Small crews who film and inspect from their own multirotors need a three-axis brushless gimbal for an action camera. It must keep the horizon level and the picture steady while the aircraft tilts and its propellers shake the frame. The crews fly in dry weather, pack the aircraft every day and do their own repairs. A circuit board or a length of wiring must therefore be replaceable with hand tools, without soldering. With the camera out, the gimbal should fold for the transport case.

It hangs under the airframe. The aircraft's harness ends in an eight-way plug of 1.25 mm pitch, which carries battery power, three receiver channels and video. The service lead has a micro-USB plug. The camera takes 5 V for charging.

| Need | Target or limit |
|---|---|
| Camera | 59 × 41 × 21 mm, up to 88 g |
| Pan and tilt | at least 140° each way |
| Roll, camera fitted | at least 30° each way |
| Speed | 75°/s pan and roll, 25°/s tilt |
| Supply | 7 to 17 V |
| Power while holding the camera | 4 W at 12 V, charging apart |
| Mass with mount, without camera | at most 210 g |
| Size in level flight with mount and camera, lens apart | 105 wide, 90 deep, 115 mm high |
| Handling with the power off | 1 N·m about any axis without damage |
| Volume | 5,000 a year |
| Works cost | at most €130 |

---

**What the camera asks of each axis**

The camera weighs 88 g, so each millimetre that its middle lies off an axis costs 0.86 mN·m (0.088 × 9.81). Speed is easy: 75°/s is 1.3 rad/s. Steadiness is harder, because any play in a joint shows in the picture. The other load is a hand on a limp gimbal, at 1 N·m, which is over fifty times what holding the camera takes.

A geared brushless motor could be smaller. However, half a degree of gear play is half a degree of horizon, and a hand on the link would load the teeth. I drive every axis directly. At 0.05 N·m per ampere each motor gives 18 mN·m at 0.36 A continuously, and 40 mN·m at 0.8 A for a moment.

**Balance decides where the axes go**

The roll motor stands behind the camera and the pitch motor at one end of it. Putting the camera's middle on the roll axis looks natural. The pitch motor with its housing, about 40 g, would then hang some 48 mm out and ask 19 mN·m (0.040 × 9.81 × 48), more than the motor can hold for long.

So the pitch bell comes in to 19 mm from the roll axis, and the camera's middle lies 16.7 mm out on the other side. The camera pulls 14.4 mN·m one way and the pitch motor about 12 the other. The pitch axis passes 1.5 mm from the middle of the camera's thickness, which costs 1.3 mN·m. It also lies 11 mm ahead of the yaw axis, so that the camera opposes the roll motor there.

Holding the cradle at both ends would be stiffer, but needs a second arm and bearing past the camera. That mass is better saved.

**One joint, built three times**

The cost limit argues for one set of joint pieces at 15,000 a year. The motor is 27 mm across, with 12 slots, 14 poles and a 0.17 mm air gap. Its stack is twelve 0.35 mm laminations of M270-35A, stamped in a progressive die. The flux ring is turned from S235 tube and pressed on an aluminium bell cap.

Two 6 × 10 × 3 mm shielded ball bearings sit at 9.4 mm centres in an aluminium stator base. Dry weather allows shields alone. A wave washer gives 3.7 N of preload. A ring magnet on the shaft's end tells the driver board the joint's angle.

**Wires through the shaft**

Eight wires must cross each joint. Three eight-way slip rings would eat into €130, and 140° of travel doesn't need them. Loops outside would tug on a balanced camera. The loom therefore runs through the shaft and twists there. At 160° a strand 0.6 mm off the axis needs only 0.07 mm more length over the 21 mm shaft.

The bore is 4.2 mm, because the loom's finished plug must pass edgewise: its 3.2 × 1.2 mm section has a 3.4 mm diagonal. This also sets the bearing. A 5 mm bearing bore would leave 0.4 mm of shaft wall even before the clip groove is cut.

**Stops for a hand, not for the motor**

A hardened 420 plate on the shaft meets a dog milled on the stator base. The contact lies about 6.7 mm from the axis, so 1 N·m presses with 150 N. At the dog's root that gives about 37 MPa of shear (150 / 4.1 mm²) and 93 MPa of bending (150 × 1.15 / 1.85 mm³). The plate overhangs the near bearing, which takes about 190 N (150 × 12.05 / 9.4) of its static 218 N.

Yaw and pitch stop at 160° each way. Roll stops at −106° and +46°: the long side lets the empty gimbal fold, and the short side keeps the pitch cover off the yaw bell. Roll therefore has its own stop plate, whose finger widens to a sector.

**Housings, arms and cradle**

The driver board lies behind its motor, in a housing 13.6 mm thick. Housing, covers and arms are milled from 6061-T6 and anodised. Die casting would need a tool for each of five shapes, and seats and threads would still be machined. Moulded plastic covers would be lighter, but the next arm is bolted into the cover's end, where M2 threads carry the hand load.

The arms are 15 mm wide and 3.7 mm thick, with the loom in an 8 mm groove under a die-cut rubber pad. At the weakest section, through two of the screw holes at the bell, 1 N·m across the thin way gives about 70 MPa (1000 / 14.3 mm³).

The cradle is milled from extruded angle. It takes the camera's 41 mm with 0.4 mm of play. A milled bar with two captive thumb screws clamps the camera without tools. The gyro board sits in the cradle's disc, so that it measures what the camera does.

Mass is saved where nothing bears: bell caps and stator bases are pocketed to 0.8 mm skins.

**Hanging from the aircraft**

Six hollow silicone dampers join an upper FR4 plate to the base board, 10 mm below. With the camera they carry about 260 g, or 0.43 N each on average. If they let go, nothing else would hold the gimbal, so a 1.2 mm nylon cord ties the board to the plate through two holes at a front corner of each. About 8 mm of slack keeps the propellers' shake out of it, and over the plate it lies lower than the dampers' 1.5 mm lips. The base board carries the sockets and is also the lower damper plate. One routed board replaces a board and a plate, which again serves the cost.

**Power**

Battery and ground run on two wires and two 1 A contacts each. All three motors at their peak draw an estimated 1.8 A at 12 V for up to a second. The base board has a 1.5 A slow fuse, and each driver has a diode against reversed polarity and a surge clamp. The sensor board makes the camera's 5 V.

**Building and repairing**

Assembly starts at the camera's end, so that each loom is plugged in at one end while the other is free:

1. The sensor board goes into the cradle.
2. The loom goes up the pitch shaft, and the motor is screwed to the cradle.
3. The driver is plugged in over the open housing and screwed down, and the cover closes it.
4. The roll arm and joint follow, then the yaw arm and joint, then the base board.
5. The pads go on, and the mount and clamp are made up apart. The cord is threaded through the upper plate before the plate goes on the aircraft, and is tied under the base board once the gimbal hangs.

To change a driver, the crew takes out three M2 and two M1.6 cover screws and two board screws, then pulls the plugs. At yaw the cord is untied and the gimbal comes off its dampers first; at roll and pitch an arm is bolted to the cover, so its two foot screws come out first. Looms plug in at both ends, but beads of silicone that hold them must be cut, and the pads glued over the arms' grooves peeled off. Bearings are bonded to the shaft, so a worn motor is changed whole. The roll motor is a separate spare, because of its stop plate.

**Against the brief**

- Camera: met. The bed is 41.4 mm wide and open at its end for the 59 mm, the clamp's screws still bite about 5 mm with 21 mm between, and 14.4 mN·m is below the rated 18 even without counterbalance.
- Pan and tilt: met, 160° each way.
- Roll with camera: met, 35° one way and 45° the other, as limited by the controller.
- Speed: met by the drive, as back-EMF is only 0.07 V at 75°/s. Tracking is to be tested.
- Supply: met from 7 to 17 V, with less in hand at the bottom. Full peak torque needs 11 V; at 7 V about 25 mN·m remains, above the rated 18. At the top, all chips on the battery rail bear 30 V.
- Power: to be tested. All three motors at rated torque lose 4.1 W in copper (3 × 1.5 × 0.36² × 7 Ω), and the controllers with their encoders take 0.6 W more (3 × 3.3 V × 0.06 A). A balanced camera needs less torque.
- Mass: met on estimate. The budget is 163 g, but the pieces add up to about 186 g. To be weighed.
- Size: met, at 91.6 wide, 77.5 deep and 101 mm high.
- Handling: missed. Torque alone stays within the bearing's rating, but a 20 N push 20 mm beyond the bell's face can add 53 N and exceed it (190 + 53 = 243 N). The stop must move out beside the bell, as the cover screws' pillars leave it only 0.4 mm in the housing, and the bearings may have to grow, both to be worked out for a push at the camera's far end. The dampers' hold is unproven too. If they let go in flight, the slack cord must catch the gimbal, which is to be tested.
- Folding: met, with roll free to −106°.
- Connections: met for the harness, with eight ways at 1.25 mm pitch, but open for the service lead and the camera's 5 V. The micro-USB socket carries one-wire serial, not USB, so the service lead needs an adapter. Neither this nor the lead from the sensor board to the camera is in the model yet, and both must be added.
- Volume: to be tested in a first production run.
- Repair: met for boards and looms, but missed for the motor leads, which are soldered to the windings. Will the buyer accept that a broken lead means a new motor, fitted with hand tools?
- Vibration: to be tested on the aircraft.
- Cost: not costed, so the €130 isn't shown. Every piece and the assembly must be priced at 5,000 a year. The shared joint, the loom without slip rings and the double-duty base board serve it.

The weakest point is roll with the power off. The far stop suits the empty gimbal, so a fitted camera meets the yaw bell at −40° and its case takes the push. Tilted 16° down, it does so at about −37°, as its back edge then stands 23 mm above the pitch axis instead of 20.5. There is no brake. A second stop, which the crew sets when the camera goes in, must catch roll between −35° and −36°.

Neither the moved stops with their bearings nor the second roll stop is in the model that follows. Next:

1. Test the cord with a dropped gimbal.
2. Recalculate stops and bearings, and draw both roll stops.
3. Get the buyer's answer on the motor leads.

The release waits for all three, for the service adapter and the camera's lead, for the costing and for the tests named above.

design.py (build123d, millimetres) builds the pieces and their assembly, and ends with product, the parts list, where each made piece names the folder of its shop programs. Its other words: bodies: what moves as one, the first standing still; joins: how the copies of a body hold; joints: a tree, each at 0 in the pose drawn; stops: copies that meet at the end of a range; cables: drawn only; order: each copy with the way it comes from, and how far; show: about six seconds of the product at work; stands: false if it is held, hung or bolted down; mounted: what a wall, door or bench holds; beside: lies by the product; part_of: the larger machine; yearly: how many are made in a year; spec: the ratings, loads, sizes and flows of such a product; drives: what moves each axis; tools: tool points with their payload. Part 1 of 2:

FILE: design.py
"""Three-axis brushless gimbal for an action camera on a small aircraft.

Three like joints: a direct-drive outer-rotor motor on a two-part housing that holds its driver board.
The pieces of a joint share one frame: z along the motor from the bell's face, y toward the housing's neck.
"""
import math

from build123d import *


# Axes and pose
YAW_OUT = 38  # yaw bell face from the roll axis
ROLL_OUT = 36.5  # roll bell face from the pitch axis
PITCH_OUT = 19  # pitch bell face from the roll axis
AHEAD = 11  # pitch axis ahead of the yaw axis, so that the camera balances the roll motor
YAW, ROLL, PITCH = 90, -100.5, -88
LEAN, LIFT = 10.5, 13.5
SWING = 160  # yaw and pitch, each way
# The empty gimbal folds to its far roll stop. With a camera the controller works from -35 to 45, as the case comes to the yaw bell at -40.
ROLL_MID, ROLL_SWING = -30, 76  # middle of the travel between the roll stops, and its half
ROLL_CLOCK = 90 - ROLL_MID  # the roll rotor stands one screw hole further round on its arm

# Screws
M2, M2_CLEAR, M2_CORE, M2_SINK, M2_HEAD = 2, 2.2, 1.6, 4, 3.8
M16, M16_CLEAR, M16_CORE, M16_BORE = 1.6, 1.8, 1.25, 3.3
SUNK = (M2_SINK - M2_HEAD) / 2
TRIAD = (30, 150, 270)  # cover screws and bell screws
BETWEEN = (90, 210, 330)  # motor screws

# Motor
MOTOR_D = 27
MOTOR_R = MOTOR_D / 2
CAP_T, BELL_L, CAP_EDGE, BREAK = 2.2, 9, 0.4, 0.15
BASE_Z, SEAT_Z = 9.2, 12.8  # the gold ring
BELL_PCR = 6.2
PILOT_D, PILOT_H, PILOT_FLAT = 8, 0.8, 3.6  # spigot on the bell; its flat lets a link go on one way only
PLAY, LEAD_IN = 0.04, 0.3  # play of the spigots, and the chamfer of the seats
RING_BORE, RING_PRESS, PRESS = 25, 0.07, 0.03  # flux ring with its interference, and that of the shaft
CAP_RIM_D, CAP_RIM_Z, CAP_HUB_Z, CAP_SKIN = 23.4, 4, 3, 0.8  # inside of the bell cap
CAP_HUB_R, CAP_RIB = 4.7, 4
# Teeth, yoke and flux ring carry the magnets' flux at 1.75 T or less, below the knee of their steels.
POLES, MAGNET_T, MAGNET_ARC = 14, 0.8, 21
COMB_Z, COMB_ARC = 4.8, MAGNET_ARC + 0.5  # a comb on the cap's rim spaces the magnets
SLOTS, STATOR_D, STATOR_BORE, YOKE_R, TOOTH_W, SHOE_R, SLOT_MOUTH = 12, 23, 12, 7.4, 2.2, 10.7, 1.4
STATOR_FLAT = 5.8  # lines the laminations up, and keys the stator on its tube
LAM_T, LAMS, STACK_Z, COAT_T = 0.35, 12, 4.4, 0.15  # the stack and its epoxy coat
STACK_TOP = STACK_Z + LAMS * LAM_T
COIL_W, COIL_OVER, COIL_R = 3.8, 1.05, (7.6, 10.3)  # the coils fill the tapering slots
BEARING_BORE, BEARING_D, BEARING_W, INNER_RING_D, OUTER_RING_BORE = 6, 10, 3, 7, 7.4  # MR106ZZ
TUBE_Z, LAND_D, STEP_D, SEAT_D = 3.4, 9, 13, BEARING_D - 0.01  # bearing tube of the stator base
SPIGOT_D, SPIGOT_Z, FLOOR_Z = 16, 15.8, 14.3
BEARING_Z = (TUBE_Z, SPIGOT_Z - BEARING_W)  # the shaft's collar bears straight on the first
WASHER_T, WASHER_BORE, WASHER_D = 0.4, 6.1, 7.2  # wave washer between the second bearing and the stop plate
BASE_RIM_R, BASE_WEB_Z, BASE_SKIN_Z, BASE_HUB_R, BASE_RIB = 12.7, 10.2, 12, STEP_D / 2, 3.6
MOTOR_PCR = 9.8
LEAD_W, LEAD_D, LEAD_R, LEAD_ANGLE = 4.4, 2.2, 10.1, 63  # slot that passes the motor's leads with their plug
STOP_T, STOP_D, STOP_REACH, STOP_PLAY, FINGER_W = 1.5, 10.6, 7.9, 0.05, 2.3
STOP_Z = SPIGOT_Z + WASHER_T
CLIP_Z, CLIP_T, CLIP_D, CLIP_MOUTH, GROOVE_D, GROOVE_W = STOP_Z + STOP_T, 0.7, 11, 4.1, 5, 0.75  # DIN 6799 5
GROOVE_Z = CLIP_Z + CLIP_T - GROOVE_W
# The stop dog on the stator base lies flat against the finger. At 1 N m it takes 150 N, and the near bearing 190 N of its static 218 N.
DOG_R, DOG_HALF = 6.5, 180 - SWING
SENSE_D, SENSE_L, SENSE_Z = 10, 2, CLIP_Z + CLIP_T  # the encoder's ring magnet
SENSE_R = (SENSE_D + BEARING_BORE) / 4  # it is read over the middle of its face, where the field is strong all round the turn
SHAFT_BORE, SHAFT_Z, SHAFT_END = 4.2, -0.6, SENSE_Z + SENSE_L  # the bore passes a loom's plug edgewise
SHAFT_FLATS = (2.6, -2.8)  # unequal, so that the stop plate goes on one way only
JOURNAL_D = BEARING_BORE - 0.02  # the inner rings slide under the preload, and are bonded there

# Housing and covers
PLATE_Z, SPLIT_Z, TOP_Z = 15.8, 18.6, 26.4
SHOULDER_Y, NECK_Y, END_Y, NECK_W, NECK_BLEND = 20.2, 25, 29.8, 21, 3.2
RIM_CHAMFER, YAW_CHAMFER, PLATE_CHAMFER, BOSS_BLEND = 1.4, 0.4, 1.2, 2.5
RUN_OUT_R, RUN_OUT_H = 16.3, 0.3  # the plate's chamfer runs out round the blend, whose foot it skims
COVER_PCR = 10.3
SIDE_SCREW = (11, 17)
FOOT_SCREW_X, FOOT_SCREW_Z = 7, 22.2
WALL, CEILING_Z, STEP_Z, STEP_IN, CORNER_R = 1.2, 25.4, 24.7, 2, 1.6
PILLAR_W, SIDE_BOSS_W, NECK_ROOM, BLOCK_Y = 4.2, 3.6, 9.6, 24.8
SIDE_THREAD, SIDE_DRILL, SIDE_BORE_Z = 3.5, 4.6, 17.5
NOTCH_W, NOTCH_Z = 7, 21.4  # the loom's way in
CUP_R, CHANNEL_W, CHANNEL_Y, CHANNEL_Z = 11.5, 14.4, 27, 16.9
LIP_H, LIP_ARC, END_RELIEF = 0.8, 56, 0.1
POST, POST_D, POST_THREAD, POST_DRILL = (9.3, 12), 3.2, 2.8, 3.8
LUGS, LUG_W, LUG_Z = ((18.2, 8.8), (-18.2, 8.8), (0, -20.2)), 4.6, 22  # of the yaw cover, under the base board

# Arms
ARM_W, ARM_T, ARM_TIP, FLARE, ARM_BLEND = 15, 3.7, 1, 5, 2.5
FOOT_L, TOE_T, TOE_CHAMFER, FOOT_BORE = TOP_Z - PLATE_Z, 2.2, 1, 4.2
YAW_ARM, ROLL_ARM = (ROLL_OUT + PLATE_Z - AHEAD, END_Y - YAW_OUT), (PITCH_OUT + PLATE_Z, END_Y - ROLL_OUT)  # reach from the axis to the foot, and z of its sole
FOOT_GRIP, TONGUE_H, TONGUE_L, RECESS_H = 1.2, 1, 2.6, PILOT_H + 0.1
WAY_W, WAY_Y, WAY_DEPTH = 3.2, 7.5, 2.7  # slot from the shaft to the groove
GROOVE_Y, GROOVE_WIDE, ARM_SKIN = 7.8, 8, 1.2  # groove under the pad
FOOT_WAYS = ((1.5, -2), (2.5, -2.6), (3.6, -3.2), (4.9, -4))  # steps of the loom's way in the foot, 1 mm or more under its slope: how far, floor
PAD_W, PAD_T = 11, 0.5

DISC_D, DISC_T, BLOCK_W, BACK_Y, BACK_T = 26.5, 6.2, 25, 13.5, 1.5
CAMERA_W, CAMERA_H, CAMERA_T, CAMERA_PLAY = 59, 41, 21, 0.4
FRAME_W, FRAME_Y, FRAME_Z, FRAME_END, FRAME_R = 44.4, 8.5, -3, -36.6, 1.2
PRONG_W, STRIP_Z = 5.3, -13.5
FORK_R = 2.6  # inside corners of the fork, for a cutter that reaches past the disc
EYE_D, EYE_SPAN, EYE_Y, EYE_SINK = 4.8, 46.6, 8, 2.6
EYE_Z = FRAME_END + EYE_D / 2
CRADLE_PAD_W, CRADLE_PAD_R = 6.2, 2.5
CRADLE_SINK = 4.6  # the heads lie below the camera's seat
DISC_ROOM_R, DISC_ROOM_Z = DISC_D / 2 - WALL, -4.9  # round, so that the bell's face closes it
DISC_PILLAR_D, DISC_PILLAR_IN, DISC_CORNER_R = 4.6, 0.5, 1.1
SENSOR_Z, SENSOR_T, SENSOR_PCR, SENSOR_POSTS, SENSOR_BOSS = -2.5, 1, 9.3, (195, 345), 3.6
SENSOR_THREAD, SENSOR_DRILL = 2.55, 3.1
PORT_ANGLE, PORT_R, PORT_H = 308, 9.4, 1.8  # socket of the camera's video lead, behind a window under the board
PORT_CUT_D, PORT_CUT_R = 8, 15  # the window is the bite of a disc cutter

# Base board
BOARD_T, EAR_X, EAR_Y, EAR_PITCH, EAR_D, EAR_HOLE = 1.6, 30, 6.5, 25, 12, 6.6
EARS = [(side * EAR_X, EAR_Y + k * EAR_PITCH) for side in (1, -1) for k in (-1, 0, 1)]
SCALLOP_R, FRONT_Y, FRONT_BLEND, REAR_Y, REAR_X, REAR_BLEND = 8.6, -22.8, 8, 39.8, 19.5, 7.5
CUT_R, CUT_Y, CUT_SHOULDER, CUT_END, CUT_BLEND = 15.2, -1.8, (14.4, 21.5), (11.2, 32.5), 2
BOARD_HOLES = ((21, -6.2, 2), (21, -13.5, 3.6), (14.6, -16.2, 2), (19.2, 16.8, 2.2), (15.3, 27, 2.2))  # x, y, d
HARNESS_AT, LOOM_AT, USB_AT = (-11.4, 36.8), (2.4, 36.45), (12.8, 37.1)

# Upper plate
TOP_SCALLOP_R, TOP_BLEND = 7.2, 5
TOP_HOLES, TOP_HOLE_D = ((12, -13.6), (0, -12.6), (16, -7.5), (21.2, 21.5), (12, 27.5), (0, 21.4), (0, 26.8)), 2.6
WINDOW_X, WINDOW_SIDE, WINDOW_PEAK, WINDOW_HALF, WINDOW_R = 10, 13.4, 19.2, 12.2, 1.6

# Driver and sensor boards
DRIVER_Z, DRIVER_T, DRIVER_NOSE, DRIVER_END, BOARD_GAP, BOARD_R = 22.6, 0.8, -7.6, 24.3, 0.4, 1
OUT_AT, PHASE_AT, IN_AT = (-2.6, 10.8), (5.8, 16.2), (-0.8, 20.5)  # all three sockets face the neck
SENSOR_IN_AT = (0, 8.4)
# Sockets: width, depth behind and before the middle, height, the plug's width and height
FINE8, FINE3 = (8.6, 1.26, 1.51, 1.75, 6.9, 1.2), (4.6, 1.26, 1.51, 1.75, 2.9, 1.2)  # Hirose DF52, 0.8 mm pitch
SH6 = (8, 1.7, 2.55, 2.9, 6.6, 1.9)  # JST SH, 1 mm pitch
PICO8 = (11.75, 1.6, 2.6, 3.4, 10.3, 2.3)  # Molex PicoBlade, 1.25 mm pitch
USB = (7.5, 1.6, 3.4, 2.5, 6.9, 1.85)  # USB micro-B
PLUG_IN, PLUG_OUT = 1.9, 1.3
PIN_W, PIN_L, PIN_H, TAB_W, TAB_L = 0.3, 1, 0.3, 1.6, 2.2  # solder tails behind the base board's sockets, and the tabs beside the harness socket
LATCH, LATCH_W, LATCH_L = (2.2, -2.2), 0.7, 1  # windows in the top of the USB socket
USB_LEG, USB_LEG_SIZE, USB_SLOT = (3.5, -1.24), (0.3, 0.9, BOARD_T + 0.2), (1.3, 0.6)  # legs of its shell, through the board
USB_PEG, USB_PEG_HOLE = (2.5, 1.46), 0.85

# Camera clamp and dampers
BAR_W, BAR_T, BAR_EYE_D, BAR_EYE_H = 4.4, 2.6, 5.2, 7
THUMB_D, THUMB_H, THUMB_L, THUMB_THREAD, THUMB_WAIST = 6, 3, 25, 12, 1.5
DAMPER_GAP, DAMPER_D, DAMPER_FLANGE, DAMPER_LIP, DAMPER_BORE, DAMPER_WALL = 10, 12.5, 11, 1.5, 4.4, 1.2
CORD_D, CORD_L, CORD_ARC = 1.2, 120, 340  # catches the gimbal if the dampers let go; thinner than their lips, as it crosses the upper plate
KIT_AT, KIT_TURN = (104, -66), 53
BAR_Y = 46

LOW = (Align.CENTER, Align.CENTER, Align.MIN)
BACKWARD = (Align.CENTER, Align.MIN, Align.MIN)


def polar(r, angle):
    return r * math.cos(math.radians(angle)), r * math.sin(math.radians(angle))


def circle_of(r, angles):
    return [polar(r, a) for a in angles]


def both(x, y):
    return [(x, y), (-x, y)]


def level(z):
    return Plane.XY.offset(z)


def near(shapes, *points):
    return [min(shapes, key=lambda s: (s.center() - Vector(*p)).length) for p in points]


def turned(*profile):
    """Half a section about z, from (r, z) corners."""
    with BuildSketch(Plane.XZ) as section:
        Polygon(*profile, align=None)
    return section.sketch


def ribs(r, angles, width):
    """Round-nosed bosses that run outward from a circle into the wall."""
    with BuildSketch() as sketch:
        for angle in angles:
            SlotCenterPoint(polar(r + width, angle), polar(r, angle), width)
    return sketch.sketch


def milled(room, r=CORNER_R):
    """A pocket with the corners that a cutter leaves."""
    cores = [w for face in room.faces() for w in [face.outer_wire().offset_2d(-r)]]
    return Sketch([Face(w.offset_2d(r)) for w in cores])


# ---------------------------------------------------------------- motor

def cap_pockets():
    with BuildSketch() as sketch:
        Circle(CAP_RIM_D / 2)
        Circle(CAP_HUB_R, mode=Mode.SUBTRACT)
        for angle in TRIAD:
            SlotCenterPoint(polar(MOTOR_R / 2, angle), (0, 0), CAP_RIB, mode=Mode.SUBTRACT)
        fillet(sketch.vertices(), CORNER_R + 0.5)
    return sketch.sketch


def beyond(r, angle=270):
    """What a flat takes away."""
    with BuildSketch() as sketch:
        with Locations(Location(polar(r, angle), angle)):
            Rectangle(MOTOR_R, MOTOR_D, align=(Align.MIN, Align.CENTER))
    return sketch.sketch


def pilot_seat(clock=0):
    """Takes the bell's spigot with its flat."""
    with BuildSketch() as sketch:
        Circle(PILOT_D / 2)
        add(beyond(PILOT_FLAT + PLAY), mode=Mode.SUBTRACT)
        fillet(sketch.vertices().group_by(Axis.Y)[0], CORNER_R)
    return Rot(0, 0, clock) * sketch.sketch


def make_bell_cap():
    pilot, spigot = (PILOT_D - PLAY) / 2, (RING_BORE + RING_PRESS) / 2
    with BuildPart() as cap:
        revolve(turned((BEARING_BORE / 2, -PILOT_H), (pilot - LEAD_IN, -PILOT_H), (pilot, LEAD_IN - PILOT_H), (pilot, 0),
                       (MOTOR_R - CAP_EDGE, 0), (MOTOR_R, CAP_EDGE), (MOTOR_R, CAP_T - BREAK), (MOTOR_R - BREAK, CAP_T), (spigot, CAP_T),
                       (spigot, CAP_RIM_Z - LEAD_IN), (spigot - LEAD_IN, CAP_RIM_Z), (spigot - LEAD_IN, COMB_Z), (CAP_RIM_D / 2, COMB_Z), (CAP_RIM_D / 2, CAP_HUB_Z),
                       (BEARING_BORE / 2 + LEAD_IN, CAP_HUB_Z), (BEARING_BORE / 2, CAP_HUB_Z - LEAD_IN)), Axis.Z)
        with BuildSketch(level(CAP_RIM_Z)), PolarLocations(0, POLES):
            Polygon(polar(COIL_R[1], COMB_ARC / 2), *circle_of(MOTOR_R, (COMB_ARC / 2, -COMB_ARC / 2)), polar(COIL_R[1], -COMB_ARC / 2), align=None)
        extrude(amount=COMB_Z - CAP_RIM_Z, dir=(0, 0, 1), mode=Mode.SUBTRACT)
        extrude(level(CAP_SKIN) * cap_pockets(), CAP_HUB_Z - CAP_SKIN, mode=Mode.SUBTRACT)
        extrude(beyond(PILOT_FLAT), -PILOT_H, mode=Mode.SUBTRACT)
        with Locations(*circle_of(BELL_PCR, TRIAD)):
            Hole(M2 / 2)
    return cap.part


def make_flux_ring():
    bore = RING_BORE / 2
    with BuildPart() as ring:
        revolve(turned((bore + LEAD_IN, CAP_T), (MOTOR_R - BREAK, CAP_T), (MOTOR_R, CAP_T + BREAK), (MOTOR_R, BELL_L - BREAK),
                       (MOTOR_R - BREAK, BELL_L), (bore, BELL_L), (bore, CAP_T + LEAD_IN)), Axis.Z)
    return ring.part


def make_rotor_magnet():
    outer = RING_BORE / 2 - 0.03
    with BuildPart() as magnet:
        revolve(turned((outer - MAGNET_T, CAP_RIM_Z), (outer, CAP_RIM_Z), (outer, BELL_L - 0.1), (outer - MAGNET_T, BELL_L - 0.1)), Axis.Z, MAGNET_ARC)
    return magnet.part


def make_shaft():
    seat, journal, bore = (BEARING_BORE + PRESS) / 2, JOURNAL_D / 2, SHAFT_BORE / 2
    with BuildPart() as shaft:
        revolve(turned((bore + LEAD_IN, SHAFT_Z), (seat - LEAD_IN, SHAFT_Z), (seat, SHAFT_Z + LEAD_IN), (seat, CAP_HUB_Z),
                       (INNER_RING_D / 2, CAP_HUB_Z), (INNER_RING_D / 2, TUBE_Z), (journal, TUBE_Z),
                       (journal, GROOVE_Z), (GROOVE_D / 2, GROOVE_Z), (GROOVE_D / 2, GROOVE_Z + GROOVE_W), (journal, GROOVE_Z + GROOVE_W),
                       (journal, SHAFT_END - LEAD_IN), (journal - LEAD_IN, SHAFT_END), (bore + LEAD_IN, SHAFT_END),
                       (bore, SHAFT_END - LEAD_IN), (bore, SHAFT_Z + LEAD_IN)), Axis.Z)
        for flat in SHAFT_FLATS:  # they drive the stop plate
            extrude(level(SPIGOT_Z) * beyond(abs(flat), math.copysign(90, flat)), SHAFT_END - SPIGOT_Z, mode=Mode.SUBTRACT)
    return shaft.part


def base_pockets():
    with BuildSketch() as sketch:
        Circle(BASE_RIM_R)
        Circle(BASE_HUB_R, mode=Mode.SUBTRACT)
        for angle in BETWEEN:
            SlotCenterPoint(polar(MOTOR_R / 2, angle), (0, 0), BASE_RIB, mode=Mode.SUBTRACT)
        fillet(sketch.vertices(), CORNER_R + 0.5)
    return sketch.sketch


def lead_slot():
    with BuildSketch() as sketch:
        with Locations(polar(LEAD_R, LEAD_ANGLE)):
            SlotOverall(LEAD_W, LEAD_D, rotation=LEAD_ANGLE + 90)
    return sketch.sketch


def dog_wedge():
    """Its flanks lie where those of the finger do at the ends of the travel."""
    with BuildSketch() as sketch:
        with Locations((0, -FINGER_W / 2 / math.sin(math.radians(DOG_HALF)))):
            Polygon((0, 0), *circle_of(SPIGOT_D / 2, (270 - DOG_HALF, 270 + DOG_HALF)), align=None)
    return sketch.sketch


def make_stator_base():
    tube, spigot, seat = (STATOR_BORE - PLAY) / 2, (SPIGOT_D - PLAY) / 2, SEAT_D / 2
    with BuildPart() as base:
        revolve(turned((seat + LEAD_IN, TUBE_Z), (tube - LEAD_IN, TUBE_Z), (tube, TUBE_Z + LEAD_IN), (tube, STACK_TOP), (STEP_D / 2, STACK_TOP),
                       (STEP_D / 2, BASE_WEB_Z), (BASE_RIM_R, BASE_WEB_Z), (BASE_RIM_R, BASE_Z), (MOTOR_R - BREAK, BASE_Z),
                       (MOTOR_R, BASE_Z + BREAK), (MOTOR_R, SEAT_Z), (spigot, SEAT_Z), (spigot, SPIGOT_Z),
                       (seat + LEAD_IN, SPIGOT_Z), (seat, SPIGOT_Z - LEAD_IN), (seat, BEARING_Z[1]), (LAND_D / 2, BEARING_Z[1]),
                       (LAND_D / 2, BEARING_Z[0] + BEARING_W), (seat, BEARING_Z[0] + BEARING_W), (seat, TUBE_Z + LEAD_IN)), Axis.Z)
        with BuildSketch(level(SPIGOT_Z)):
            Circle(spigot)
            Circle(DOG_R, mode=Mode.SUBTRACT)
            add(dog_wedge(), mode=Mode.INTERSECT)
        extrude(amount=CLIP_Z - SPIGOT_Z)
        extrude(level(STACK_TOP) * beyond(STATOR_FLAT - PLAY / 2), -STACK_TOP, mode=Mode.SUBTRACT)
        extrude(level(BASE_WEB_Z) * base_pockets(), BASE_SKIN_Z - BASE_WEB_Z, mode=Mode.SUBTRACT)
        extrude(lead_slot(), SEAT_Z, mode=Mode.SUBTRACT)
        with Locations(*circle_of(MOTOR_PCR, BETWEEN)):
            Hole(M16 / 2)
    return base.part


def stator_slot():
    """One slot between two teeth, about the x axis, with its mouth running out past the rim."""
    half = 180 / SLOTS
    flank = lambda r: polar(r, half - math.degrees(math.asin(TOOTH_W / 2 / r)))
    (x0, y0), (x1, y1) = flank(YOKE_R), flank(SHOE_R)
    upper = [(x0, y0), (x1, y1), (SHOE_R, SLOT_MOUTH / 2), (STATOR_D / 2 + 0.5, SLOT_MOUTH / 2)]
    return upper + [(x, -y) for x, y in upper[::-1]]


def stator_outline():
    with BuildSketch() as sketch:
        Circle(STATOR_D / 2)
        with PolarLocations(0, SLOTS):
            Polygon(*stator_slot()[::-1], align=None, mode=Mode.SUBTRACT)
    return sketch.sketch


def stator_bore():
    with BuildSketch() as sketch:
        Circle(STATOR_BORE / 2)
        add(beyond(STATOR_FLAT), mode=Mode.SUBTRACT)
    return sketch.sketch


def make_lamination():
    with BuildPart() as lamination:
        extrude(stator_outline(), LAM_T)
        extrude(stator_bore(), LAM_T, mode=Mode.SUBTRACT)
    return lamination.part


def make_stator_coat():
    """Lines the slots and both ends of the stack; the bore, its shoulder and the pole faces stay bare."""
    with BuildPart() as coat:
        with BuildSketch(level(STACK_Z - COAT_T)):
            offset(stator_outline(), COAT_T)
            Circle(STATOR_D / 2 - COAT_T, mode=Mode.INTERSECT)
            Circle(STEP_D / 2 + COAT_T, mode=Mode.SUBTRACT)
        extrude(amount=STACK_TOP - STACK_Z + 2 * COAT_T)
        extrude(level(STACK_Z) * stator_outline(), STACK_TOP - STACK_Z, mode=Mode.SUBTRACT)
    return coat.part


def make_winding():
    stack, teeth = STACK_TOP - STACK_Z, [(k + 0.5) * 360 / SLOTS for k in range(SLOTS)]
    with BuildPart() as winding:
        for angle in teeth:
            with BuildSketch(Plane((*polar(COIL_R[0], angle), STACK_Z + stack / 2), x_dir=polar(1, angle + 90), z_dir=polar(1, angle))):
                RectangleRounded(COIL_W, stack + 2 * COIL_OVER, COIL_OVER)
                Rectangle(TOOTH_W + 2 * COAT_T + PLAY, stack + 2 * COAT_T + PLAY, mode=Mode.SUBTRACT)
            extrude(amount=COIL_R[1] - COIL_R[0])
        revolve(turned((YOKE_R, STACK_TOP + 0.2), (COIL_R[0] + 0.4, STACK_TOP + 0.2), (COIL_R[0] + 0.4, STACK_TOP + 0.8), (YOKE_R, STACK_TOP + 0.8)), Axis.Z)  # crossovers
    return winding.part


def make_ring(bore, outside, height, edge=0):
    with BuildPart() as ring:
        Cylinder(outside / 2, height, align=LOW)
        if edge:
            chamfer(ring.edges().filter_by(GeomType.CIRCLE), edge)
        if bore:
            Hole(bore / 2)
    return ring.part


def stop_outline(swing):
    """A hub with a finger; for a shorter swing the finger widens to a sector."""
    hub, tip = [polar(r, 90 - SWING + swing - math.degrees(math.asin(FINGER_W / 2 / r))) for r in (STOP_D / 2, STOP_REACH)]
    with BuildSketch() as sketch:
        with BuildLine():
            Line(hub, tip)
            ThreePointArc(tip, (0, STOP_REACH), (-tip[0], tip[1]))
            Line((-tip[0], tip[1]), (-hub[0], hub[1]))
            ThreePointArc((-hub[0], hub[1]), (0, -STOP_D / 2), hub)
        make_face()
        fillet(sketch.vertices(), STOP_T / 2)
    return sketch.sketch


def stop_hole():
    with BuildSketch() as sketch:
        Circle(JOURNAL_D / 2 + STOP_PLAY)
        for flat in SHAFT_FLATS:
            add(beyond(abs(flat) + STOP_PLAY, math.copysign(90, flat)), mode=Mode.SUBTRACT)
    return sketch.sketch


def make_stop_plate(swing=SWING):
    with BuildPart() as plate:
        extrude(stop_outline(swing), STOP_T, dir=(0, 0, 1))
        extrude(stop_hole(), STOP_T, mode=Mode.SUBTRACT)
    return plate.part


def make_roll_stop_plate():
    return make_stop_plate(ROLL_SWING)


def make_e_clip():
    jaw = [(CLIP_MOUTH / 2, 0), (CLIP_MOUTH / 2, -2), (3.2, -CLIP_D / 2)]
    with BuildPart() as clip:
        with BuildSketch():
            Circle(CLIP_D / 2)
            Circle(GROOVE_D / 2, mode=Mode.SUBTRACT)
            Polygon(*[(-x, y) for x, y in jaw], *jaw[::-1], align=None, mode=Mode.SUBTRACT)
            with Locations(*circle_of(GROOVE_D / 2, (25, 155))):
                Circle(1.4, mode=Mode.SUBTRACT)
        extrude(amount=CLIP_T)
    return clip.part


# ---------------------------------------------------------------- housing and covers

def case_outline(inset=0, end=END_Y):
    side = [(MOTOR_R, 0), (MOTOR_R, SHOULDER_Y), (NECK_W / 2, NECK_Y), (NECK_W / 2, end)]
    with BuildSketch() as sketch:
        with BuildLine():
            CenterArc((0, 0), MOTOR_R, 180, 180)
            Polyline(*side, *[(-x, y) for x, y in side[::-1]])
        make_face()
        fillet(near(sketch.vertices(), *both(NECK_W / 2, NECK_Y)), NECK_BLEND)
        if inset:
            offset(amount=-inset)
    return sketch.sketch


def cover_room(inset=WALL, grow=0, blocks=True):
    """Inside of a cover, round its pillars, the bosses of the side screws and the blocks of the foot screws."""
    with BuildSketch() as sketch:
        add(case_outline(inset))
        add(ribs(COVER_PCR, TRIAD, PILLAR_W + 2 * grow), mode=Mode.SUBTRACT)
        for x, y in both(*SIDE_SCREW):
            SlotCenterPoint((x * 1.2, y), (x, y), SIDE_BOSS_W + 2 * grow, mode=Mode.SUBTRACT)
        if blocks:
            with Locations(*both(NECK_ROOM / 2 + MOTOR_R / 2, BLOCK_Y)):
                Rectangle(MOTOR_R, MOTOR_R, align=(Align.CENTER, Align.MIN), mode=Mode.SUBTRACT)
    return milled(sketch.sketch)


def housing_cup():
    with BuildSketch() as sketch:
        Circle(CUP_R)
        add(ribs(COVER_PCR, TRIAD, PILLAR_W - 0.2), mode=Mode.SUBTRACT)
    return milled(sketch.sketch)


def housing_channel():
    with BuildSketch() as sketch:
        with Locations((0, SPIGOT_D / 2 - 1)):
            RectangleRounded(CHANNEL_W, CHANNEL_Y - SPIGOT_D / 2 + 1, 2 * CORNER_R, align=(Align.CENTER, Align.MIN))
        with Locations((0, END_Y)):
            Rectangle(NOTCH_W, 2 * NOTCH_W)
    return sketch.sketch


def housing_lips():
    """Two arcs centre the cover, and two keys at the board's posts clock it."""
    outer = MOTOR_R - WALL - PLAY
    with BuildSketch() as sketch:
        for angle in BETWEEN[1:]:
            with BuildLine():
                arc = CenterArc((0, 0), (outer + CUP_R) / 2, angle - LIP_ARC / 2, LIP_ARC)
            SlotArc(arc, outer - CUP_R - 0.002)
        for side in (1, -1):
            a, b = side * POST[0], side * (outer - POST_D / 2)
            SlotCenterPoint(((a + b) / 2, POST[1]), (a, POST[1]), POST_D)
    return sketch.sketch


def chamfer_outline():
    """The plate's chamfer follows its sides, and leaves them where the blend begins."""
    with BuildSketch() as sketch:
        add(case_outline(end=END_Y + NECK_BLEND + 1))
        Circle(RUN_OUT_R)
    return sketch.sketch


def make_housing():
    with BuildPart() as housing:
        extrude(level(PLATE_Z - RUN_OUT_H) * chamfer_outline(), SPLIT_Z - PLATE_Z + RUN_OUT_H)
        chamfer(housing.edges().group_by(Axis.Z)[0], PLATE_CHAMFER + RUN_OUT_H)
        with Locations(level(SEAT_Z)):
            Cylinder(RUN_OUT_R - PLATE_CHAMFER - RUN_OUT_H, PLATE_Z - SEAT_Z, align=LOW)
        with BuildSketch(Plane.XZ) as relief:
            Polygon((MOTOR_R, 0), (2 * END_Y, 0), (2 * END_Y, PLATE_Z), (MOTOR_R, PLATE_Z), align=None)
            fillet(near(relief.vertices(), (MOTOR_R, PLATE_Z)), BOSS_BLEND)
        revolve(axis=Axis.Z, mode=Mode.SUBTRACT)
        extrude(case_outline(end=END_Y - END_RELIEF), SPLIT_Z, mode=Mode.INTERSECT)
        extrude(level(SPLIT_Z) * housing_lips(), LIP_H)
        with Locations(level(SPLIT_Z)), Locations(*both(*POST)):
            Cylinder(POST_D / 2, DRIVER_Z - SPLIT_Z, align=LOW)
        extrude(level(FLOOR_Z) * housing_cup(), SPLIT_Z - FLOOR_Z, mode=Mode.SUBTRACT)
        extrude(level(CHANNEL_Z) * housing_channel(), SPLIT_Z - CHANNEL_Z, mode=Mode.SUBTRACT)
        Hole(SPIGOT_D / 2)
        with Locations(level(SEAT_Z)):
            Cone(SPIGOT_D / 2 + LEAD_IN, SPIGOT_D / 2, LEAD_IN, align=LOW, mode=Mode.SUBTRACT)
        with Locations(*circle_of(MOTOR_PCR, BETWEEN)):
            Hole(M16_CLEAR / 2)
        extrude(lead_slot(), FLOOR_Z, mode=Mode.SUBTRACT)
        with Locations(*circle_of(COVER_PCR, TRIAD)):
            Hole(M2 / 2)
        with Locations(Plane((0, 0, PLATE_Z), x_dir=(-1, 0, 0), z_dir=(0, 0, -1))), Locations(*both(*SIDE_SCREW)):
            CounterBoreHole(M16_CLEAR / 2, M16_BORE / 2, SIDE_BORE_Z - PLATE_Z)
        with Locations(level(DRIVER_Z)), Locations(*both(*POST)):
            Hole(M16 / 2, POST_THREAD)
            Hole(M16_CORE / 2, POST_DRILL)
    return housing.part


def make_shell(edge, rooms):
    """What all three covers share. rooms: the outline and the ceiling of each step of the inside."""
    with BuildPart() as shell:
        extrude(level(SPLIT_Z) * case_outline(), TOP_Z - SPLIT_Z)
        chamfer(shell.edges().group_by(Axis.Z)[-1].sort_by(Axis.Y)[:-1], edge)
        for room, ceiling in rooms:
            extrude(level(SPLIT_Z) * room, ceiling - SPLIT_Z, mode=Mode.SUBTRACT)
        with Locations((0, END_Y, SPLIT_Z)):
            Box(NOTCH_W, 4 * WALL, NOTCH_Z - SPLIT_Z, align=LOW, mode=Mode.SUBTRACT)
        with Locations(level(TOP_Z)), Locations(*circle_of(COVER_PCR, TRIAD)):
            CounterSinkHole(M2_CLEAR / 2, M2_SINK / 2, counter_sink_angle=90)
        with Locations(level(SPLIT_Z)), Locations(*both(*SIDE_SCREW)):
            Cylinder(M16 / 2, SIDE_THREAD, align=LOW, mode=Mode.SUBTRACT)
            Cylinder(M16_CORE / 2, SIDE_DRILL, align=LOW, mode=Mode.SUBTRACT)
    return shell.part


def cover_rooms():
    return [(cover_room(), STEP_Z), (cover_room(STEP_IN), CEILING_Z)]


def yaw_cover_rooms():
    return [(cover_room(blocks=False), CEILING_Z)]


def make_cover():
    with BuildPart() as cover:
        add(make_shell(RIM_CHAMFER, cover_rooms()))
        with Locations(Plane((0, END_Y, FOOT_SCREW_Z), x_dir=(1, 0, 0), z_dir=(0, 1, 0))), Locations(*both(FOOT_SCREW_X, 0)):
            Hole(M2 / 2, END_Y - BLOCK_Y + 0.5)
    return cover.part


def lugged_outline():
    with BuildSketch() as sketch:
        add(case_outline())
        for x, y in LUGS:
            SlotCenterPoint((x / 2, y if x else y / 2), (x, y), LUG_W)
        roots = both(LUG_W / 2, -MOTOR_R) + both(MOTOR_R, LUGS[0][1] - LUG_W / 2) + both(MOTOR_R, LUGS[0][1] + LUG_W / 2)
        fillet(near(sketch.vertices(), *roots), CORNER_R + 0.5)
    return sketch.sketch


def make_yaw_cover():
    with BuildPart() as cover:
        add(make_shell(YAW_CHAMFER, yaw_cover_rooms()))
        extrude(level(SPLIT_Z) * (lugged_outline() - case_outline()), LUG_Z - SPLIT_Z, dir=(0, 0, 1))
        with Locations(*LUGS):
            Hole(M2 / 2)
    return cover.part


# ---------------------------------------------------------------- arms

def arm_outline(reach):
    toe = reach + FOOT_L
    side = [(ARM_W / 2, -ARM_TIP), (ARM_W / 2, reach - FLARE), (NECK_W / 2, reach), (NECK_W / 2, toe - TOE_CHAMFER), (NECK_W / 2 - TOE_CHAMFER, toe)]
    with BuildSketch() as sketch:
        with BuildLine():
            CenterArc((0, -ARM_TIP), ARM_W / 2, 180, 180)
            Polyline(*side, *[(-x, y) for x, y in side[::-1]])
        make_face()
        fillet(near(sketch.vertices(), *both(ARM_W / 2, reach - FLARE)), NECK_BLEND)
    return sketch.sketch


def slot_along(y0, y1, width):
    """A slot on the y axis between the middles of its round ends."""
    with BuildSketch() as sketch:
        SlotCenterPoint((0, (y0 + y1) / 2), (0, y1), width)
    return sketch.sketch


def arm_groove(reach):
    return slot_along(GROOVE_Y, reach - ARM_BLEND - GROOVE_WIDE / 2 - 0.5, GROOVE_WIDE)


def foot_way(reach, far):
    return slot_along(reach - GROOVE_WIDE / 2, reach + far - WAY_W / 2, WAY_W)


def tongue(reach):
    """Stands in the cover's notch, astride the loom."""
    with BuildSketch() as sketch:
        with Locations((0, reach + NOTCH_Z - PLATE_Z - PLAY)):
            RectangleRounded(NOTCH_W - PLAY, TONGUE_L, 0.4, align=(Align.CENTER, Align.MAX))
    return sketch.sketch


def make_arm(reach, sole, clock=0):
    toe, nose = reach + FOOT_L, -ARM_TIP - ARM_W / 2 - 1
    with BuildPart() as arm:
        with BuildSketch(Plane.YZ) as side:
            Polygon((nose, -ARM_T), (reach, -ARM_T), (reach, sole), (toe, sole), (toe, sole + TOE_T), (reach, 0), (nose, 0), align=None)
            fillet(near(side.vertices(), (reach, -ARM_T)), ARM_BLEND)
        extrude(amount=NECK_W, both=True)
        extrude(arm_outline(reach), FOOT_L, both=True, mode=Mode.INTERSECT)
        extrude(level(sole) * tongue(reach), -TONGUE_H)
        extrude(level(-ARM_SKIN) * arm_groove(reach), -ARM_T, mode=Mode.SUBTRACT)
        for far, floor in FOOT_WAYS:
            extrude(level(floor) * foot_way(reach, far), sole, mode=Mode.SUBTRACT)
        extrude(pilot_seat(clock), -RECESS_H, mode=Mode.SUBTRACT)
        chamfer(arm.edges(Select.LAST).group_by(Axis.Z)[-1], BREAK)
        extrude(slot_along(0, WAY_Y, WAY_W), -WAY_DEPTH, mode=Mode.SUBTRACT)
        with Locations(Plane((0, 0, -ARM_T), x_dir=(-1, 0, 0), z_dir=(0, 0, -1))), Locations(*circle_of(BELL_PCR, TRIAD)):
            CounterSinkHole(M2_CLEAR / 2, M2_SINK / 2, counter_sink_angle=90)
        with Locations(*both(FOOT_SCREW_X, reach + FOOT_SCREW_Z - PLATE_Z)):
            CounterBoreHole(M2_CLEAR / 2, FOOT_BORE / 2, -sole - FOOT_GRIP)
    return arm.part


def make_yaw_arm():
    return make_arm(*YAW_ARM)


def make_roll_arm():
    return make_arm(*ROLL_ARM, ROLL_CLOCK)


def make_arm_pad(reach, sole):
    """Stuck over the groove, and up the blend to the housing."""
    with BuildPart() as pad:
        with BuildSketch(Plane.YZ) as side:
            Polygon((0, -ARM_T), (0, -ARM_T - PAD_T), (reach - PAD_T, -ARM_T - PAD_T), (reach - PAD_T, sole), (reach, sole), (reach, -ARM_T), align=None)
            fillet(near(side.vertices(), (reach, -ARM_T)), ARM_BLEND)
            fillet(near(side.vertices(), (reach - PAD_T, -ARM_T - PAD_T)), ARM_BLEND - PAD_T)
        extrude(amount=PAD_W, both=True)
        extrude(slot_along(GROOVE_Y, 2 * reach, PAD_W), FOOT_L, both=True, mode=Mode.INTERSECT)
    return pad.part


def make_yaw_arm_pad():
    return make_arm_pad(*YAW_ARM)


def make_roll_arm_pad():
    return make_arm_pad(*ROLL_ARM)


# ---------------------------------------------------------------- cradle

def disc_outline():
    with BuildSketch() as sketch:
        Circle(DISC_D / 2)
        Rectangle(BLOCK_W, BACK_Y, align=(Align.CENTER, Align.MIN))
        fillet(sketch.vertices().filter_by(lambda v: 1 < v.Y < BACK_Y / 2), NECK_BLEND)
    return sketch.sketch


def sensor_places():
    return circle_of(SENSOR_PCR, SENSOR_POSTS)


def disc_pillars(grow=0):
    with BuildSketch() as sketch:
        with PolarLocations(BELL_PCR - DISC_PILLAR_IN / 2, len(TRIAD), TRIAD[0]):
            SlotCenterToCenter(DISC_PILLAR_IN, DISC_PILLAR_D + 2 * grow)
    return sketch.sketch


def disc_room(deep=False):
    """Room for the sensor board, round three pillars that centre on the bell's spigot and meet its flat. Its deep part leaves the board's bosses."""
    with BuildSketch() as sketch:
        Circle(DISC_ROOM_R)
        if deep:
            add(ribs(SENSOR_PCR, SENSOR_POSTS, SENSOR_BOSS), mode=Mode.SUBTRACT)
            fillet(sketch.vertices().filter_by(lambda v: v.Y < -0.1 and Vector(v).length > DISC_ROOM_R - 0.01), DISC_CORNER_R)
        add(disc_pillars(), mode=Mode.SUBTRACT)
        add(pilot_seat())
    return sketch.sketch


def frame_outline():
    """The fork as seen from behind: x across the camera's height, z along it."""
    with BuildSketch() as sketch:
        with Locations((0, FRAME_Z)):
            Rectangle(FRAME_W, FRAME_Z - FRAME_END, align=(Align.CENTER, Align.MAX))
        fillet(sketch.vertices().group_by(Axis.Y)[-1], FRAME_R)
        add(frame_eyes())
        with Locations((0, FRAME_END)):
            Rectangle(EYE_SPAN, EYE_D / 2, align=(Align.CENTER, Align.MIN))
        fillet([v for v in sketch.vertices() if abs(abs(v.X) - FRAME_W / 2) < 0.01 and EYE_Z < v.Y < STRIP_Z], CORNER_R)
        with Locations((0, STRIP_Z)):
            RectangleRounded(FRAME_W - 2 * PRONG_W, -FRAME_END, FORK_R, align=(Align.CENTER, Align.MAX), mode=Mode.SUBTRACT)
        fillet(near(sketch.vertices(), *both(FRAME_W / 2 - PRONG_W, FRAME_END)), FRAME_R)
    return sketch.sketch


def eye_places():
    return both(EYE_SPAN / 2, EYE_Z)


def frame_eyes():
    with BuildSketch() as sketch:
        with Locations(*eye_places()):
            Circle(EYE_D / 2)
    return sketch.sketch


def camera_bed():
    """Takes the back of the camera, 41 high."""
    with BuildSketch() as sketch:
        with Locations((0, -DISC_T)):
            RectangleRounded(CAMERA_H + CAMERA_PLAY, CAMERA_W, FORK_R, align=(Align.CENTER, Align.MAX))
    return sketch.sketch


def make_cradle():
    back = Plane.XZ.offset(-BACK_Y)
    with BuildPart() as cradle:
        extrude(back * frame_outline(), BACK_Y - FRAME_Y, dir=(0, -1, 0))
        extrude(back * frame_eyes(), BACK_Y - EYE_Y, dir=(0, -1, 0))
        extrude(back.offset(BACK_T) * camera_bed(), BACK_Y, dir=(0, -1, 0), mode=Mode.SUBTRACT)
        extrude(disc_outline(), -DISC_T)
        extrude(disc_room(), -SENSOR_Z, dir=(0, 0, -1), mode=Mode.SUBTRACT)
        extrude(disc_room(deep=True), -DISC_ROOM_Z, dir=(0, 0, -1), mode=Mode.SUBTRACT)
        with Locations((*polar(PORT_CUT_R, PORT_ANGLE), SENSOR_Z - PORT_H)):
            Cylinder(PORT_CUT_D / 2, PORT_H, align=LOW, mode=Mode.SUBTRACT)
        with Locations(Plane((0, 0, -DISC_T), x_dir=(-1, 0, 0), z_dir=(0, 0, -1))), Locations(*circle_of(BELL_PCR, TRIAD)):
            CounterSinkHole(M2_CLEAR / 2, CRADLE_SINK / 2, counter_sink_angle=90)
        with Locations(level(SENSOR_Z)), Locations(*sensor_places()):
            Hole(M16 / 2, SENSOR_THREAD)
            Hole(M16_CORE / 2, SENSOR_DRILL)
        with Locations(Plane((0, BACK_Y, 0), x_dir=(-1, 0, 0), z_dir=(0, 1, 0))), Locations(*eye_places()):
            CounterSinkHole(M2 / 2, EYE_SINK / 2, counter_sink_angle=90)
    return cradle.part


def cradle_pad_outline():
    with BuildSketch() as sketch:
        Rectangle(BLOCK_W, CRADLE_PAD_W, align=(Align.CENTER, Align.MAX))
        fillet(sketch.vertices().group_by(Axis.Y)[0], CRADLE_PAD_R)
        fillet(sketch.vertices().group_by(Axis.Y)[-1], PAD_T)
    return sketch.sketch


def make_cradle_pad():
    with BuildPart() as pad:
        extrude(cradle_pad_outline(), PAD_T)
    return pad.part


# ---------------------------------------------------------------- boards

def toward(a, b, r):
    return Vector(*a) + (Vector(*b) - Vector(*a)).normalized() * r


def eared_outline(scallop, front, front_blend, rear):
    """Six damper ears with scallops between them. rear: a point toward which the last ear ends, the radius and the end of the arc that leaves it."""
    r, ears = EAR_D / 2, EARS[:3]
    hollows = [(EAR_X + math.sqrt((r + scallop) ** 2 - EAR_PITCH ** 2 / 4), y + EAR_PITCH / 2) for _, y in ears[:2]]
    nose = (EAR_X - math.sqrt((r + front_blend) ** 2 - (ears[0][1] - front + front_blend) ** 2), front - front_blend)
    with BuildSketch() as sketch:
        with BuildLine():
            Line((0, front), (nose[0], front))
            RadiusArc((nose[0], front), toward(ears[0], nose, r), front_blend)
            for ear, before, after in zip(ears, [nose, *hollows], [*hollows, rear[0]]):
                ThreePointArc(toward(ear, before, r), (EAR_X + r, ear[1]), toward(ear, after, r))
            for hollow, a, b in zip(hollows, ears, ears[1:]):
                RadiusArc(toward(a, hollow, r), toward(b, hollow, r), scallop)
            RadiusArc(toward(ears[2], rear[0], r), rear[2], rear[1])
            Line(rear[2], (0, rear[2][1]))
            mirror(about=Plane.YZ)
        make_face()
    return sketch.sketch


def base_outline():
    with BuildSketch() as sketch:
        add(eared_outline(SCALLOP_R, FRONT_Y, FRONT_BLEND, (Vector(*EARS[2]) + Vector(*polar(EAR_D, 108)), REAR_BLEND, (REAR_X, REAR_Y))))
        side = [(CUT_R, CUT_Y), CUT_SHOULDER, (CUT_END[0], NECK_Y + 2), CUT_END]
        with BuildSketch(mode=Mode.PRIVATE) as cut:
            with BuildLine():
                CenterArc((0, CUT_Y), CUT_R, 180, 180)
                Polyline(*side, *[(-x, y) for x, y in side[::-1]])
            make_face()
            fillet(cut.vertices().filter_by(lambda v: v.Y > 0), CUT_BLEND)
        add(cut.sketch, mode=Mode.SUBTRACT)
    return sketch.sketch


def make_base_board():
    with BuildPart() as board:
        extrude(base_outline(), BOARD_T, dir=(0, 0, 1))
        with Locations(*EARS):
            Hole(EAR_HOLE / 2)
        with Locations(*LUGS):
            Hole(M2_CLEAR / 2)
        for x, y, d in BOARD_HOLES:
            with Locations(*both(x, y)):
                Hole(d / 2)
        with BuildSketch(), Locations(Location(USB_AT, 180)):
            with Locations(*both(*USB_LEG)):
                SlotOverall(*USB_SLOT, rotation=90)
            with Locations(*both(*USB_PEG)):
                Circle(USB_PEG_HOLE / 2)
        extrude(amount=BOARD_T, mode=Mode.SUBTRACT)
    return board.part


def upper_outline():
    r, (_, rear) = EAR_D / 2, EARS[2]
    blend = (EAR_X - math.sqrt((r + TOP_BLEND) ** 2 - TOP_BLEND ** 2), rear + TOP_BLEND)
    with BuildSketch() as sketch:
        add(eared_outline(TOP_SCALLOP_R, EARS[0][1], TOP_BLEND, (blend, TOP_BLEND, (blend[0], rear))))
        with BuildSketch(mode=Mode.PRIVATE) as window:
            Polygon((WINDOW_X, EAR_Y - WINDOW_HALF), (WINDOW_SIDE, EAR_Y - WINDOW_HALF), (WINDOW_PEAK, EAR_Y),
                    (WINDOW_SIDE, EAR_Y + WINDOW_HALF), (WINDOW_X, EAR_Y + WINDOW_HALF), align=None)
            fillet(window.vertices(), WINDOW_R)
            mirror(about=Plane.YZ)
        add(window.sketch, mode=Mode.SUBTRACT)
    return sketch.sketch


def upper_holes():
    return sorted({p for hole in TOP_HOLES for p in both(*hole)})


def make_upper_plate():
    with BuildPart() as plate:
        extrude(upper_outline(), BOARD_T, dir=(0, 0, 1))
        with Locations(*EARS):
            Hole(EAR_HOLE / 2)
        with Locations(*upper_holes()):
            Hole(TOP_HOLE_D / 2)
    return plate.part


def driver_outline():
    with BuildSketch() as sketch:
        add(cover_room(WALL + BOARD_GAP, BOARD_GAP))
        with Locations((0, DRIVER_NOSE)):
            Rectangle(MOTOR_D, DRIVER_END - DRIVER_NOSE, align=(Align.CENTER, Align.MIN), mode=Mode.INTERSECT)
    return milled(sketch.sketch, BOARD_R + 0.7)


def make_driver_board():
    with BuildPart() as board:
        extrude(driver_outline(), DRIVER_T, dir=(0, 0, 1))
        with Locations(*both(*POST)):
            Hole(M16_CLEAR / 2)
    return board.part


def sensor_outline():
    with BuildSketch() as sketch:
        Circle(DISC_ROOM_R - BOARD_GAP)
        with BuildSketch(mode=Mode.PRIVATE) as trefoil:
            Circle(PILOT_D / 2 + BOARD_GAP)
            add(disc_pillars(BOARD_GAP / 2))
            fillet(trefoil.vertices().filter_by(lambda v: abs(Vector(v).length - PILOT_D / 2 - BOARD_GAP) < 0.01), BOARD_R / 2)
        add(trefoil.sketch, mode=Mode.SUBTRACT)
    return sketch.sketch


def make_sensor_board():
    with BuildPart() as board:
        extrude(sensor_outline(), SENSOR_T, dir=(0, 0, 1))
        with Locations(*sensor_places()):
            Hole(M16_CLEAR / 2)
    return board.part


def make_socket(size, ways=0, pitch=0):
    """Stands on z = 0 with its mouth toward -y."""
    width, behind, before, height, plug_w, plug_h = size
    with BuildPart() as socket:
        with Locations((0, -before)):
            Box(width, behind + before, height, align=BACKWARD)
        with Locations((0, -before, height / 2)):
            Box(plug_w, PLUG_IN, plug_h, align=(Align.CENTER, Align.MIN, Align.CENTER), mode=Mode.SUBTRACT)
        if ways:
            with Locations((0, behind)), GridLocations(pitch, 0, ways, 1):
                Box(PIN_W, PIN_L, PIN_H, align=BACKWARD)
    return socket.part


def make_harness_socket():
    width, _, before, height, _, _ = PICO8
    with BuildPart() as socket:
        add(make_socket(PICO8, 8, 1.25))
        with Locations(*both((width + TAB_W) / 2, TAB_L / 2 - before + PIN_L)):
            Box(TAB_W, TAB_L, height / 2, align=LOW)
    return socket.part


def make_usb_socket():
    with BuildPart() as socket:
        add(make_socket(USB))
        with Locations(level(USB[3] / 2)), Locations(*both(*LATCH)):
            Box(LATCH_W, LATCH_L, USB[3], align=LOW, mode=Mode.SUBTRACT)
        with Locations(level(-USB_LEG_SIZE[2])), Locations(*both(*USB_LEG)):
            Box(*USB_LEG_SIZE, align=LOW)
    return socket.part


def make_plug(size):
    _, _, before, height, plug_w, plug_h = size
    with BuildPart() as plug:
        with Locations((0, -before - PLUG_OUT, height / 2)):
            Box(plug_w + PLAY, PLUG_IN + PLUG_OUT, plug_h, align=(Align.CENTER, Align.MIN, Align.CENTER))
            Box(plug_w + 0.8, PLUG_OUT / 2, plug_h, align=(Align.CENTER, Align.MIN, Align.CENTER))
    return plug.part


# ---------------------------------------------------------------- clamp, dampers, screws

def bar_outline():
    with BuildSketch() as sketch:
        Rectangle(EYE_SPAN, BAR_W)
        with Locations(*both(EYE_SPAN / 2, 0)):
            Circle(BAR_EYE_D / 2)
        fillet(sketch.vertices().filter_by(lambda v: abs(abs(v.Y) - BAR_W / 2) < 0.01), NECK_BLEND)
    return sketch.sketch


def make_clamp_bar():
    with BuildPart() as bar:
        extrude(bar_outline(), BAR_T)
        with Locations(*both(EYE_SPAN / 2, 0)):
            Cylinder(BAR_EYE_D / 2, BAR_EYE_H, align=LOW)
            Hole(M2 / 2)  # tapped: the waist of a thumb screw turns in it, and stays captive
    return bar.part

def damper_section(wall=0):
    """Half the outside of a damper; with a wall, half of its hollow."""
    half, neck, rim = DAMPER_GAP / 2, EAR_HOLE / 2, DAMPER_FLANGE / 2
    top = half + BOARD_T + DAMPER_LIP
    with BuildSketch(Plane.XZ) as section:
        with BuildLine():
            if wall:
                end = [(DAMPER_BORE / 2, half - wall / 2), (DAMPER_BORE / 2, top), (0, top)]
            else:
                end = [(rim - 1, half), (neck, half), (neck, half + BOARD_T), (rim, half + BOARD_T), (rim, top - 0.5), (rim - 0.5, top), (0, top)]
            Polyline(*end, *[(r, -z) for r, z in end[::-1]])
            ThreePointArc(end[0], (DAMPER_D / 2 - wall, 0), (end[0][0], -end[0][1]))
        make_face()
    return section.sketch


def make_damper():
    with BuildPart() as damper:
        revolve(damper_section(), Axis.Z)
        revolve(damper_section(DAMPER_WALL), Axis.Z, mode=Mode.SUBTRACT)
    return damper.part


def make_cord():
    """An open length, laid in a ring until the gimbal is hung."""
    with BuildPart() as cord:
        with BuildSketch(Plane.XZ), Locations((CORD_L / math.radians(CORD_ARC), CORD_D / 2)):
            Circle(CORD_D / 2)
        revolve(axis=Axis.Z, revolution_arc=CORD_ARC)
    return cord.part


def make_screw(d, length, head):
    """The face that bears on the work lies at z = 0; a countersunk head ends there."""
    r, tip = d / 2, d / 8
    head_d, head_h, key = {"sunk": (M2_HEAD, 0, 1.3), "cap": (3.8, 2, 1.5) if d == M2 else (3, 1.6, 1.5), "pan": (3.2, 1.3, 0), "button": (3.6, 1.1, 1.3)}[head]
    crown = {"sunk": [(r, r - head_d / 2), (head_d / 2, 0)],
             "cap": [(r, 0), (head_d / 2, 0), (head_d / 2, head_h - 0.15), (head_d / 2 - 0.15, head_h)]}.get(head, [(r, 0), (head_d / 2, 0), (head_d / 2, head_h)])
    with BuildPart() as screw:
        revolve(turned((0, -length), (r - tip, -length), (r, tip - length), *crown, (0, head_h)), Axis.Z)
        if head in ("pan", "button"):
            fillet(screw.edges().filter_by(GeomType.CIRCLE).group_by(Axis.Z)[-1], head_h - (0.55 if head == "pan" else 0.15))
        with BuildSketch(level(head_h)):
            if key:
                RegularPolygon(key / 2, 6, major_radius=False)
            else:
                Rectangle(1.7, 0.4)
                Rectangle(0.4, 1.7)
        extrude(amount=-0.8, mode=Mode.SUBTRACT)
    return screw.part


def make_thumb_screw():
    r, waist, head = M2 / 2, THUMB_WAIST / 2, THUMB_D / 2
    with BuildPart() as screw:
        revolve(turned((0, -THUMB_L), (r - 0.25, -THUMB_L), (r, 0.25 - THUMB_L), (r, THUMB_THREAD - THUMB_L), (waist, THUMB_THREAD - THUMB_L + 0.3),
                       (waist, 0), (head - 0.3, 0), (head, 0.3), (head, THUMB_H - 0.4), (head - 0.4, THUMB_H), (0, THUMB_H)), Axis.Z)
        with PolarLocations(head, 24):  # straight knurl
            Box(0.35, 0.35, THUMB_H, rotation=(0, 0, 45), align=LOW, mode=Mode.SUBTRACT)
    return screw.part


# ---------------------------------------------------------------- where everything stands

# The links, each in the frame of the level working pose: z up the yaw axis, y to the rear
YAW_LINK = Pos(0, 0, LIFT) * Rot(0, -LEAN, 0) * Plane((0, 0, 0), x_dir=(0, 0, 1), z_dir=(1, 0, 0)).location
YAW_SEAT = Pos(0, AHEAD, YAW_OUT)
BASE = YAW_LINK * YAW_SEAT * Rot(0, 0, -YAW)
ROLL_LINK = YAW_LINK * Rot(0, ROLL, 0)
PITCH_LINK = ROLL_LINK * Rot(PITCH, 0, 0)
# The three joints: the frames of their fixed sides, of the links that they carry, and of their rotors
ROLL_SEAT = Plane((0, ROLL_OUT, 0), x_dir=(-1, 0, 0), z_dir=(0, 1, 0)).location
PITCH_SEAT = Plane((-PITCH_OUT, 0, 0), x_dir=(0, 0, 1), z_dir=(-1, 0, 0)).location
FIXED = [BASE, YAW_LINK * ROLL_SEAT, ROLL_LINK * PITCH_SEAT]
CARRIED = [YAW_LINK * YAW_SEAT, ROLL_LINK * ROLL_SEAT * Rot(0, 0, -90), PITCH_LINK * PITCH_SEAT]
ROTORS = [CARRIED[0], CARRIED[1] * Rot(0, 0, ROLL_CLOCK), CARRIED[2]]
ARMS = [(CARRIED[0], *YAW_ARM), (CARRIED[1], *ROLL_ARM)]
OVER = Rot(0, 180, 0)
BASE_TOP = FIXED[0] * Pos(0, 0, LUG_Z + BOARD_T)
FACING = Rot(0, 0, 180) * OVER  # under a driver board, toward the neck
EIGHT_WAY = [*[at * Pos(*xy, DRIVER_Z) * FACING for xy in (OUT_AT, IN_AT) for at in FIXED], CARRIED[2] * Pos(*SENSOR_IN_AT, SENSOR_Z) * OVER]
THREE_WAY = [at * Pos(*PHASE_AT, DRIVER_Z) * FACING for at in FIXED]
KIT = Pos(*KIT_AT, 0) * Rot(0, 0, KIT_TURN + 180)


def round_about(frames, r, angles, z, turn=Location()):
    return [at * Pos(*xy, z) * turn for at in frames for xy in circle_of(r, angles)]


if __name__ == "__main__":
    housing, cover, base, cap, flux_ring, shaft = make_housing(), make_cover(), make_stator_base(), make_bell_cap(), make_flux_ring(), make_shaft()
    lamination, coat, winding, magnet = make_lamination(), make_stator_coat(), make_winding(), make_rotor_magnet()
    inner_ring, outer_ring = make_ring(BEARING_BORE, INNER_RING_D, BEARING_W), make_ring(OUTER_RING_BORE, BEARING_D, BEARING_W, 0.1)
    washer, sense = make_ring(WASHER_BORE, WASHER_D, WASHER_T), make_ring(BEARING_BORE, SENSE_D, SENSE_L, BREAK)
    stop_plate, e_clip, driver, damper, thumb_screw = make_stop_plate(), make_e_clip(), make_driver_board(), make_damper(), make_thumb_screw()
    socket8, plug8, socket3, plug3 = make_socket(FINE8), make_plug(FINE8), make_socket(FINE3), make_plug(FINE3)
    cover_screw, arm_screw, cradle_screw = make_screw(M2, 12, "sunk"), make_screw(M2, 6, "sunk"), make_screw(M2, 8, "sunk")
    motor_screw, foot_screw, board_screw, lug_screw = make_screw(M16, 4, "cap"), make_screw(M2, 5, "cap"), make_screw(M16, 3, "pan"), make_screw(M2, 6, "button")
    assembly = Compound(children=[
        FIXED[0] * Pos(0, 0, LUG_Z) * make_base_board(),  # Base board-1
        BASE_TOP * Pos(*HARNESS_AT) * Rot(0, 0, 180) * make_harness_socket(),  # Harness socket-1
        BASE_TOP * Pos(*LOOM_AT) * make_socket(SH6, 6, 1),  # Base socket-1
        BASE_TOP * Pos(*LOOM_AT) * make_plug(SH6),  # Base plug-1
        BASE_TOP * Pos(*USB_AT) * Rot(0, 0, 180) * make_usb_socket(),  # USB socket-1
        *[BASE_TOP * Pos(*xy) * lug_screw for xy in LUGS],  # Lug screw
        FIXED[0] * make_yaw_cover(),  # Yaw cover-1
        *[at * cover for at in FIXED[1:]],  # Cover
        *[at * housing for at in FIXED],  # Housing
        *[at * cover_screw for at in round_about(FIXED, COVER_PCR, TRIAD, TOP_Z - SUNK)],  # Cover screw
        *[at * Pos(*xy, SIDE_BORE_Z) * OVER * motor_screw for at in FIXED for xy in both(*SIDE_SCREW)],  # Side screw
        *[at * motor_screw for at in round_about(FIXED, MOTOR_PCR, BETWEEN, FLOOR_Z)],  # Motor screw
        *[at * base for at in FIXED],  # Stator base
        *[at * Pos(0, 0, STACK_TOP - (k + 1) * LAM_T) * lamination for at in FIXED for k in range(LAMS)],  # Stator lamination
        *[at * coat for at in FIXED],  # Stator coat
        *[at * winding for at in FIXED],  # Stator winding
        *[at * Pos(0, 0, z) * outer_ring for at in FIXED for z in BEARING_Z],  # Bearing outer ring
        *[at * Pos(0, 0, z) * inner_ring for at in ROTORS for z in BEARING_Z],  # Bearing inner ring
        *[at * cap for at in ROTORS],  # Bell cap
        *[at * flux_ring for at in ROTORS],  # Rotor flux ring
        *[at * Rot(0, 0, k * 360 / POLES - MAGNET_ARC / 2) * magnet for at in ROTORS for k in range(POLES)],  # Rotor magnet
        *[at * shaft for at in ROTORS],  # Shaft
        *[at * Pos(0, 0, SPIGOT_Z) * washer for at in ROTORS],  # Wave washer
        *[at * Pos(0, 0, STOP_Z) * stop_plate for at in ROTORS[::2]],  # Stop plate
        ROTORS[1] * Pos(0, 0, STOP_Z) * make_roll_stop_plate(),  # Roll stop plate-1
        *[at * Pos(0, 0, CLIP_Z) * e_clip for at in ROTORS],  # E-clip
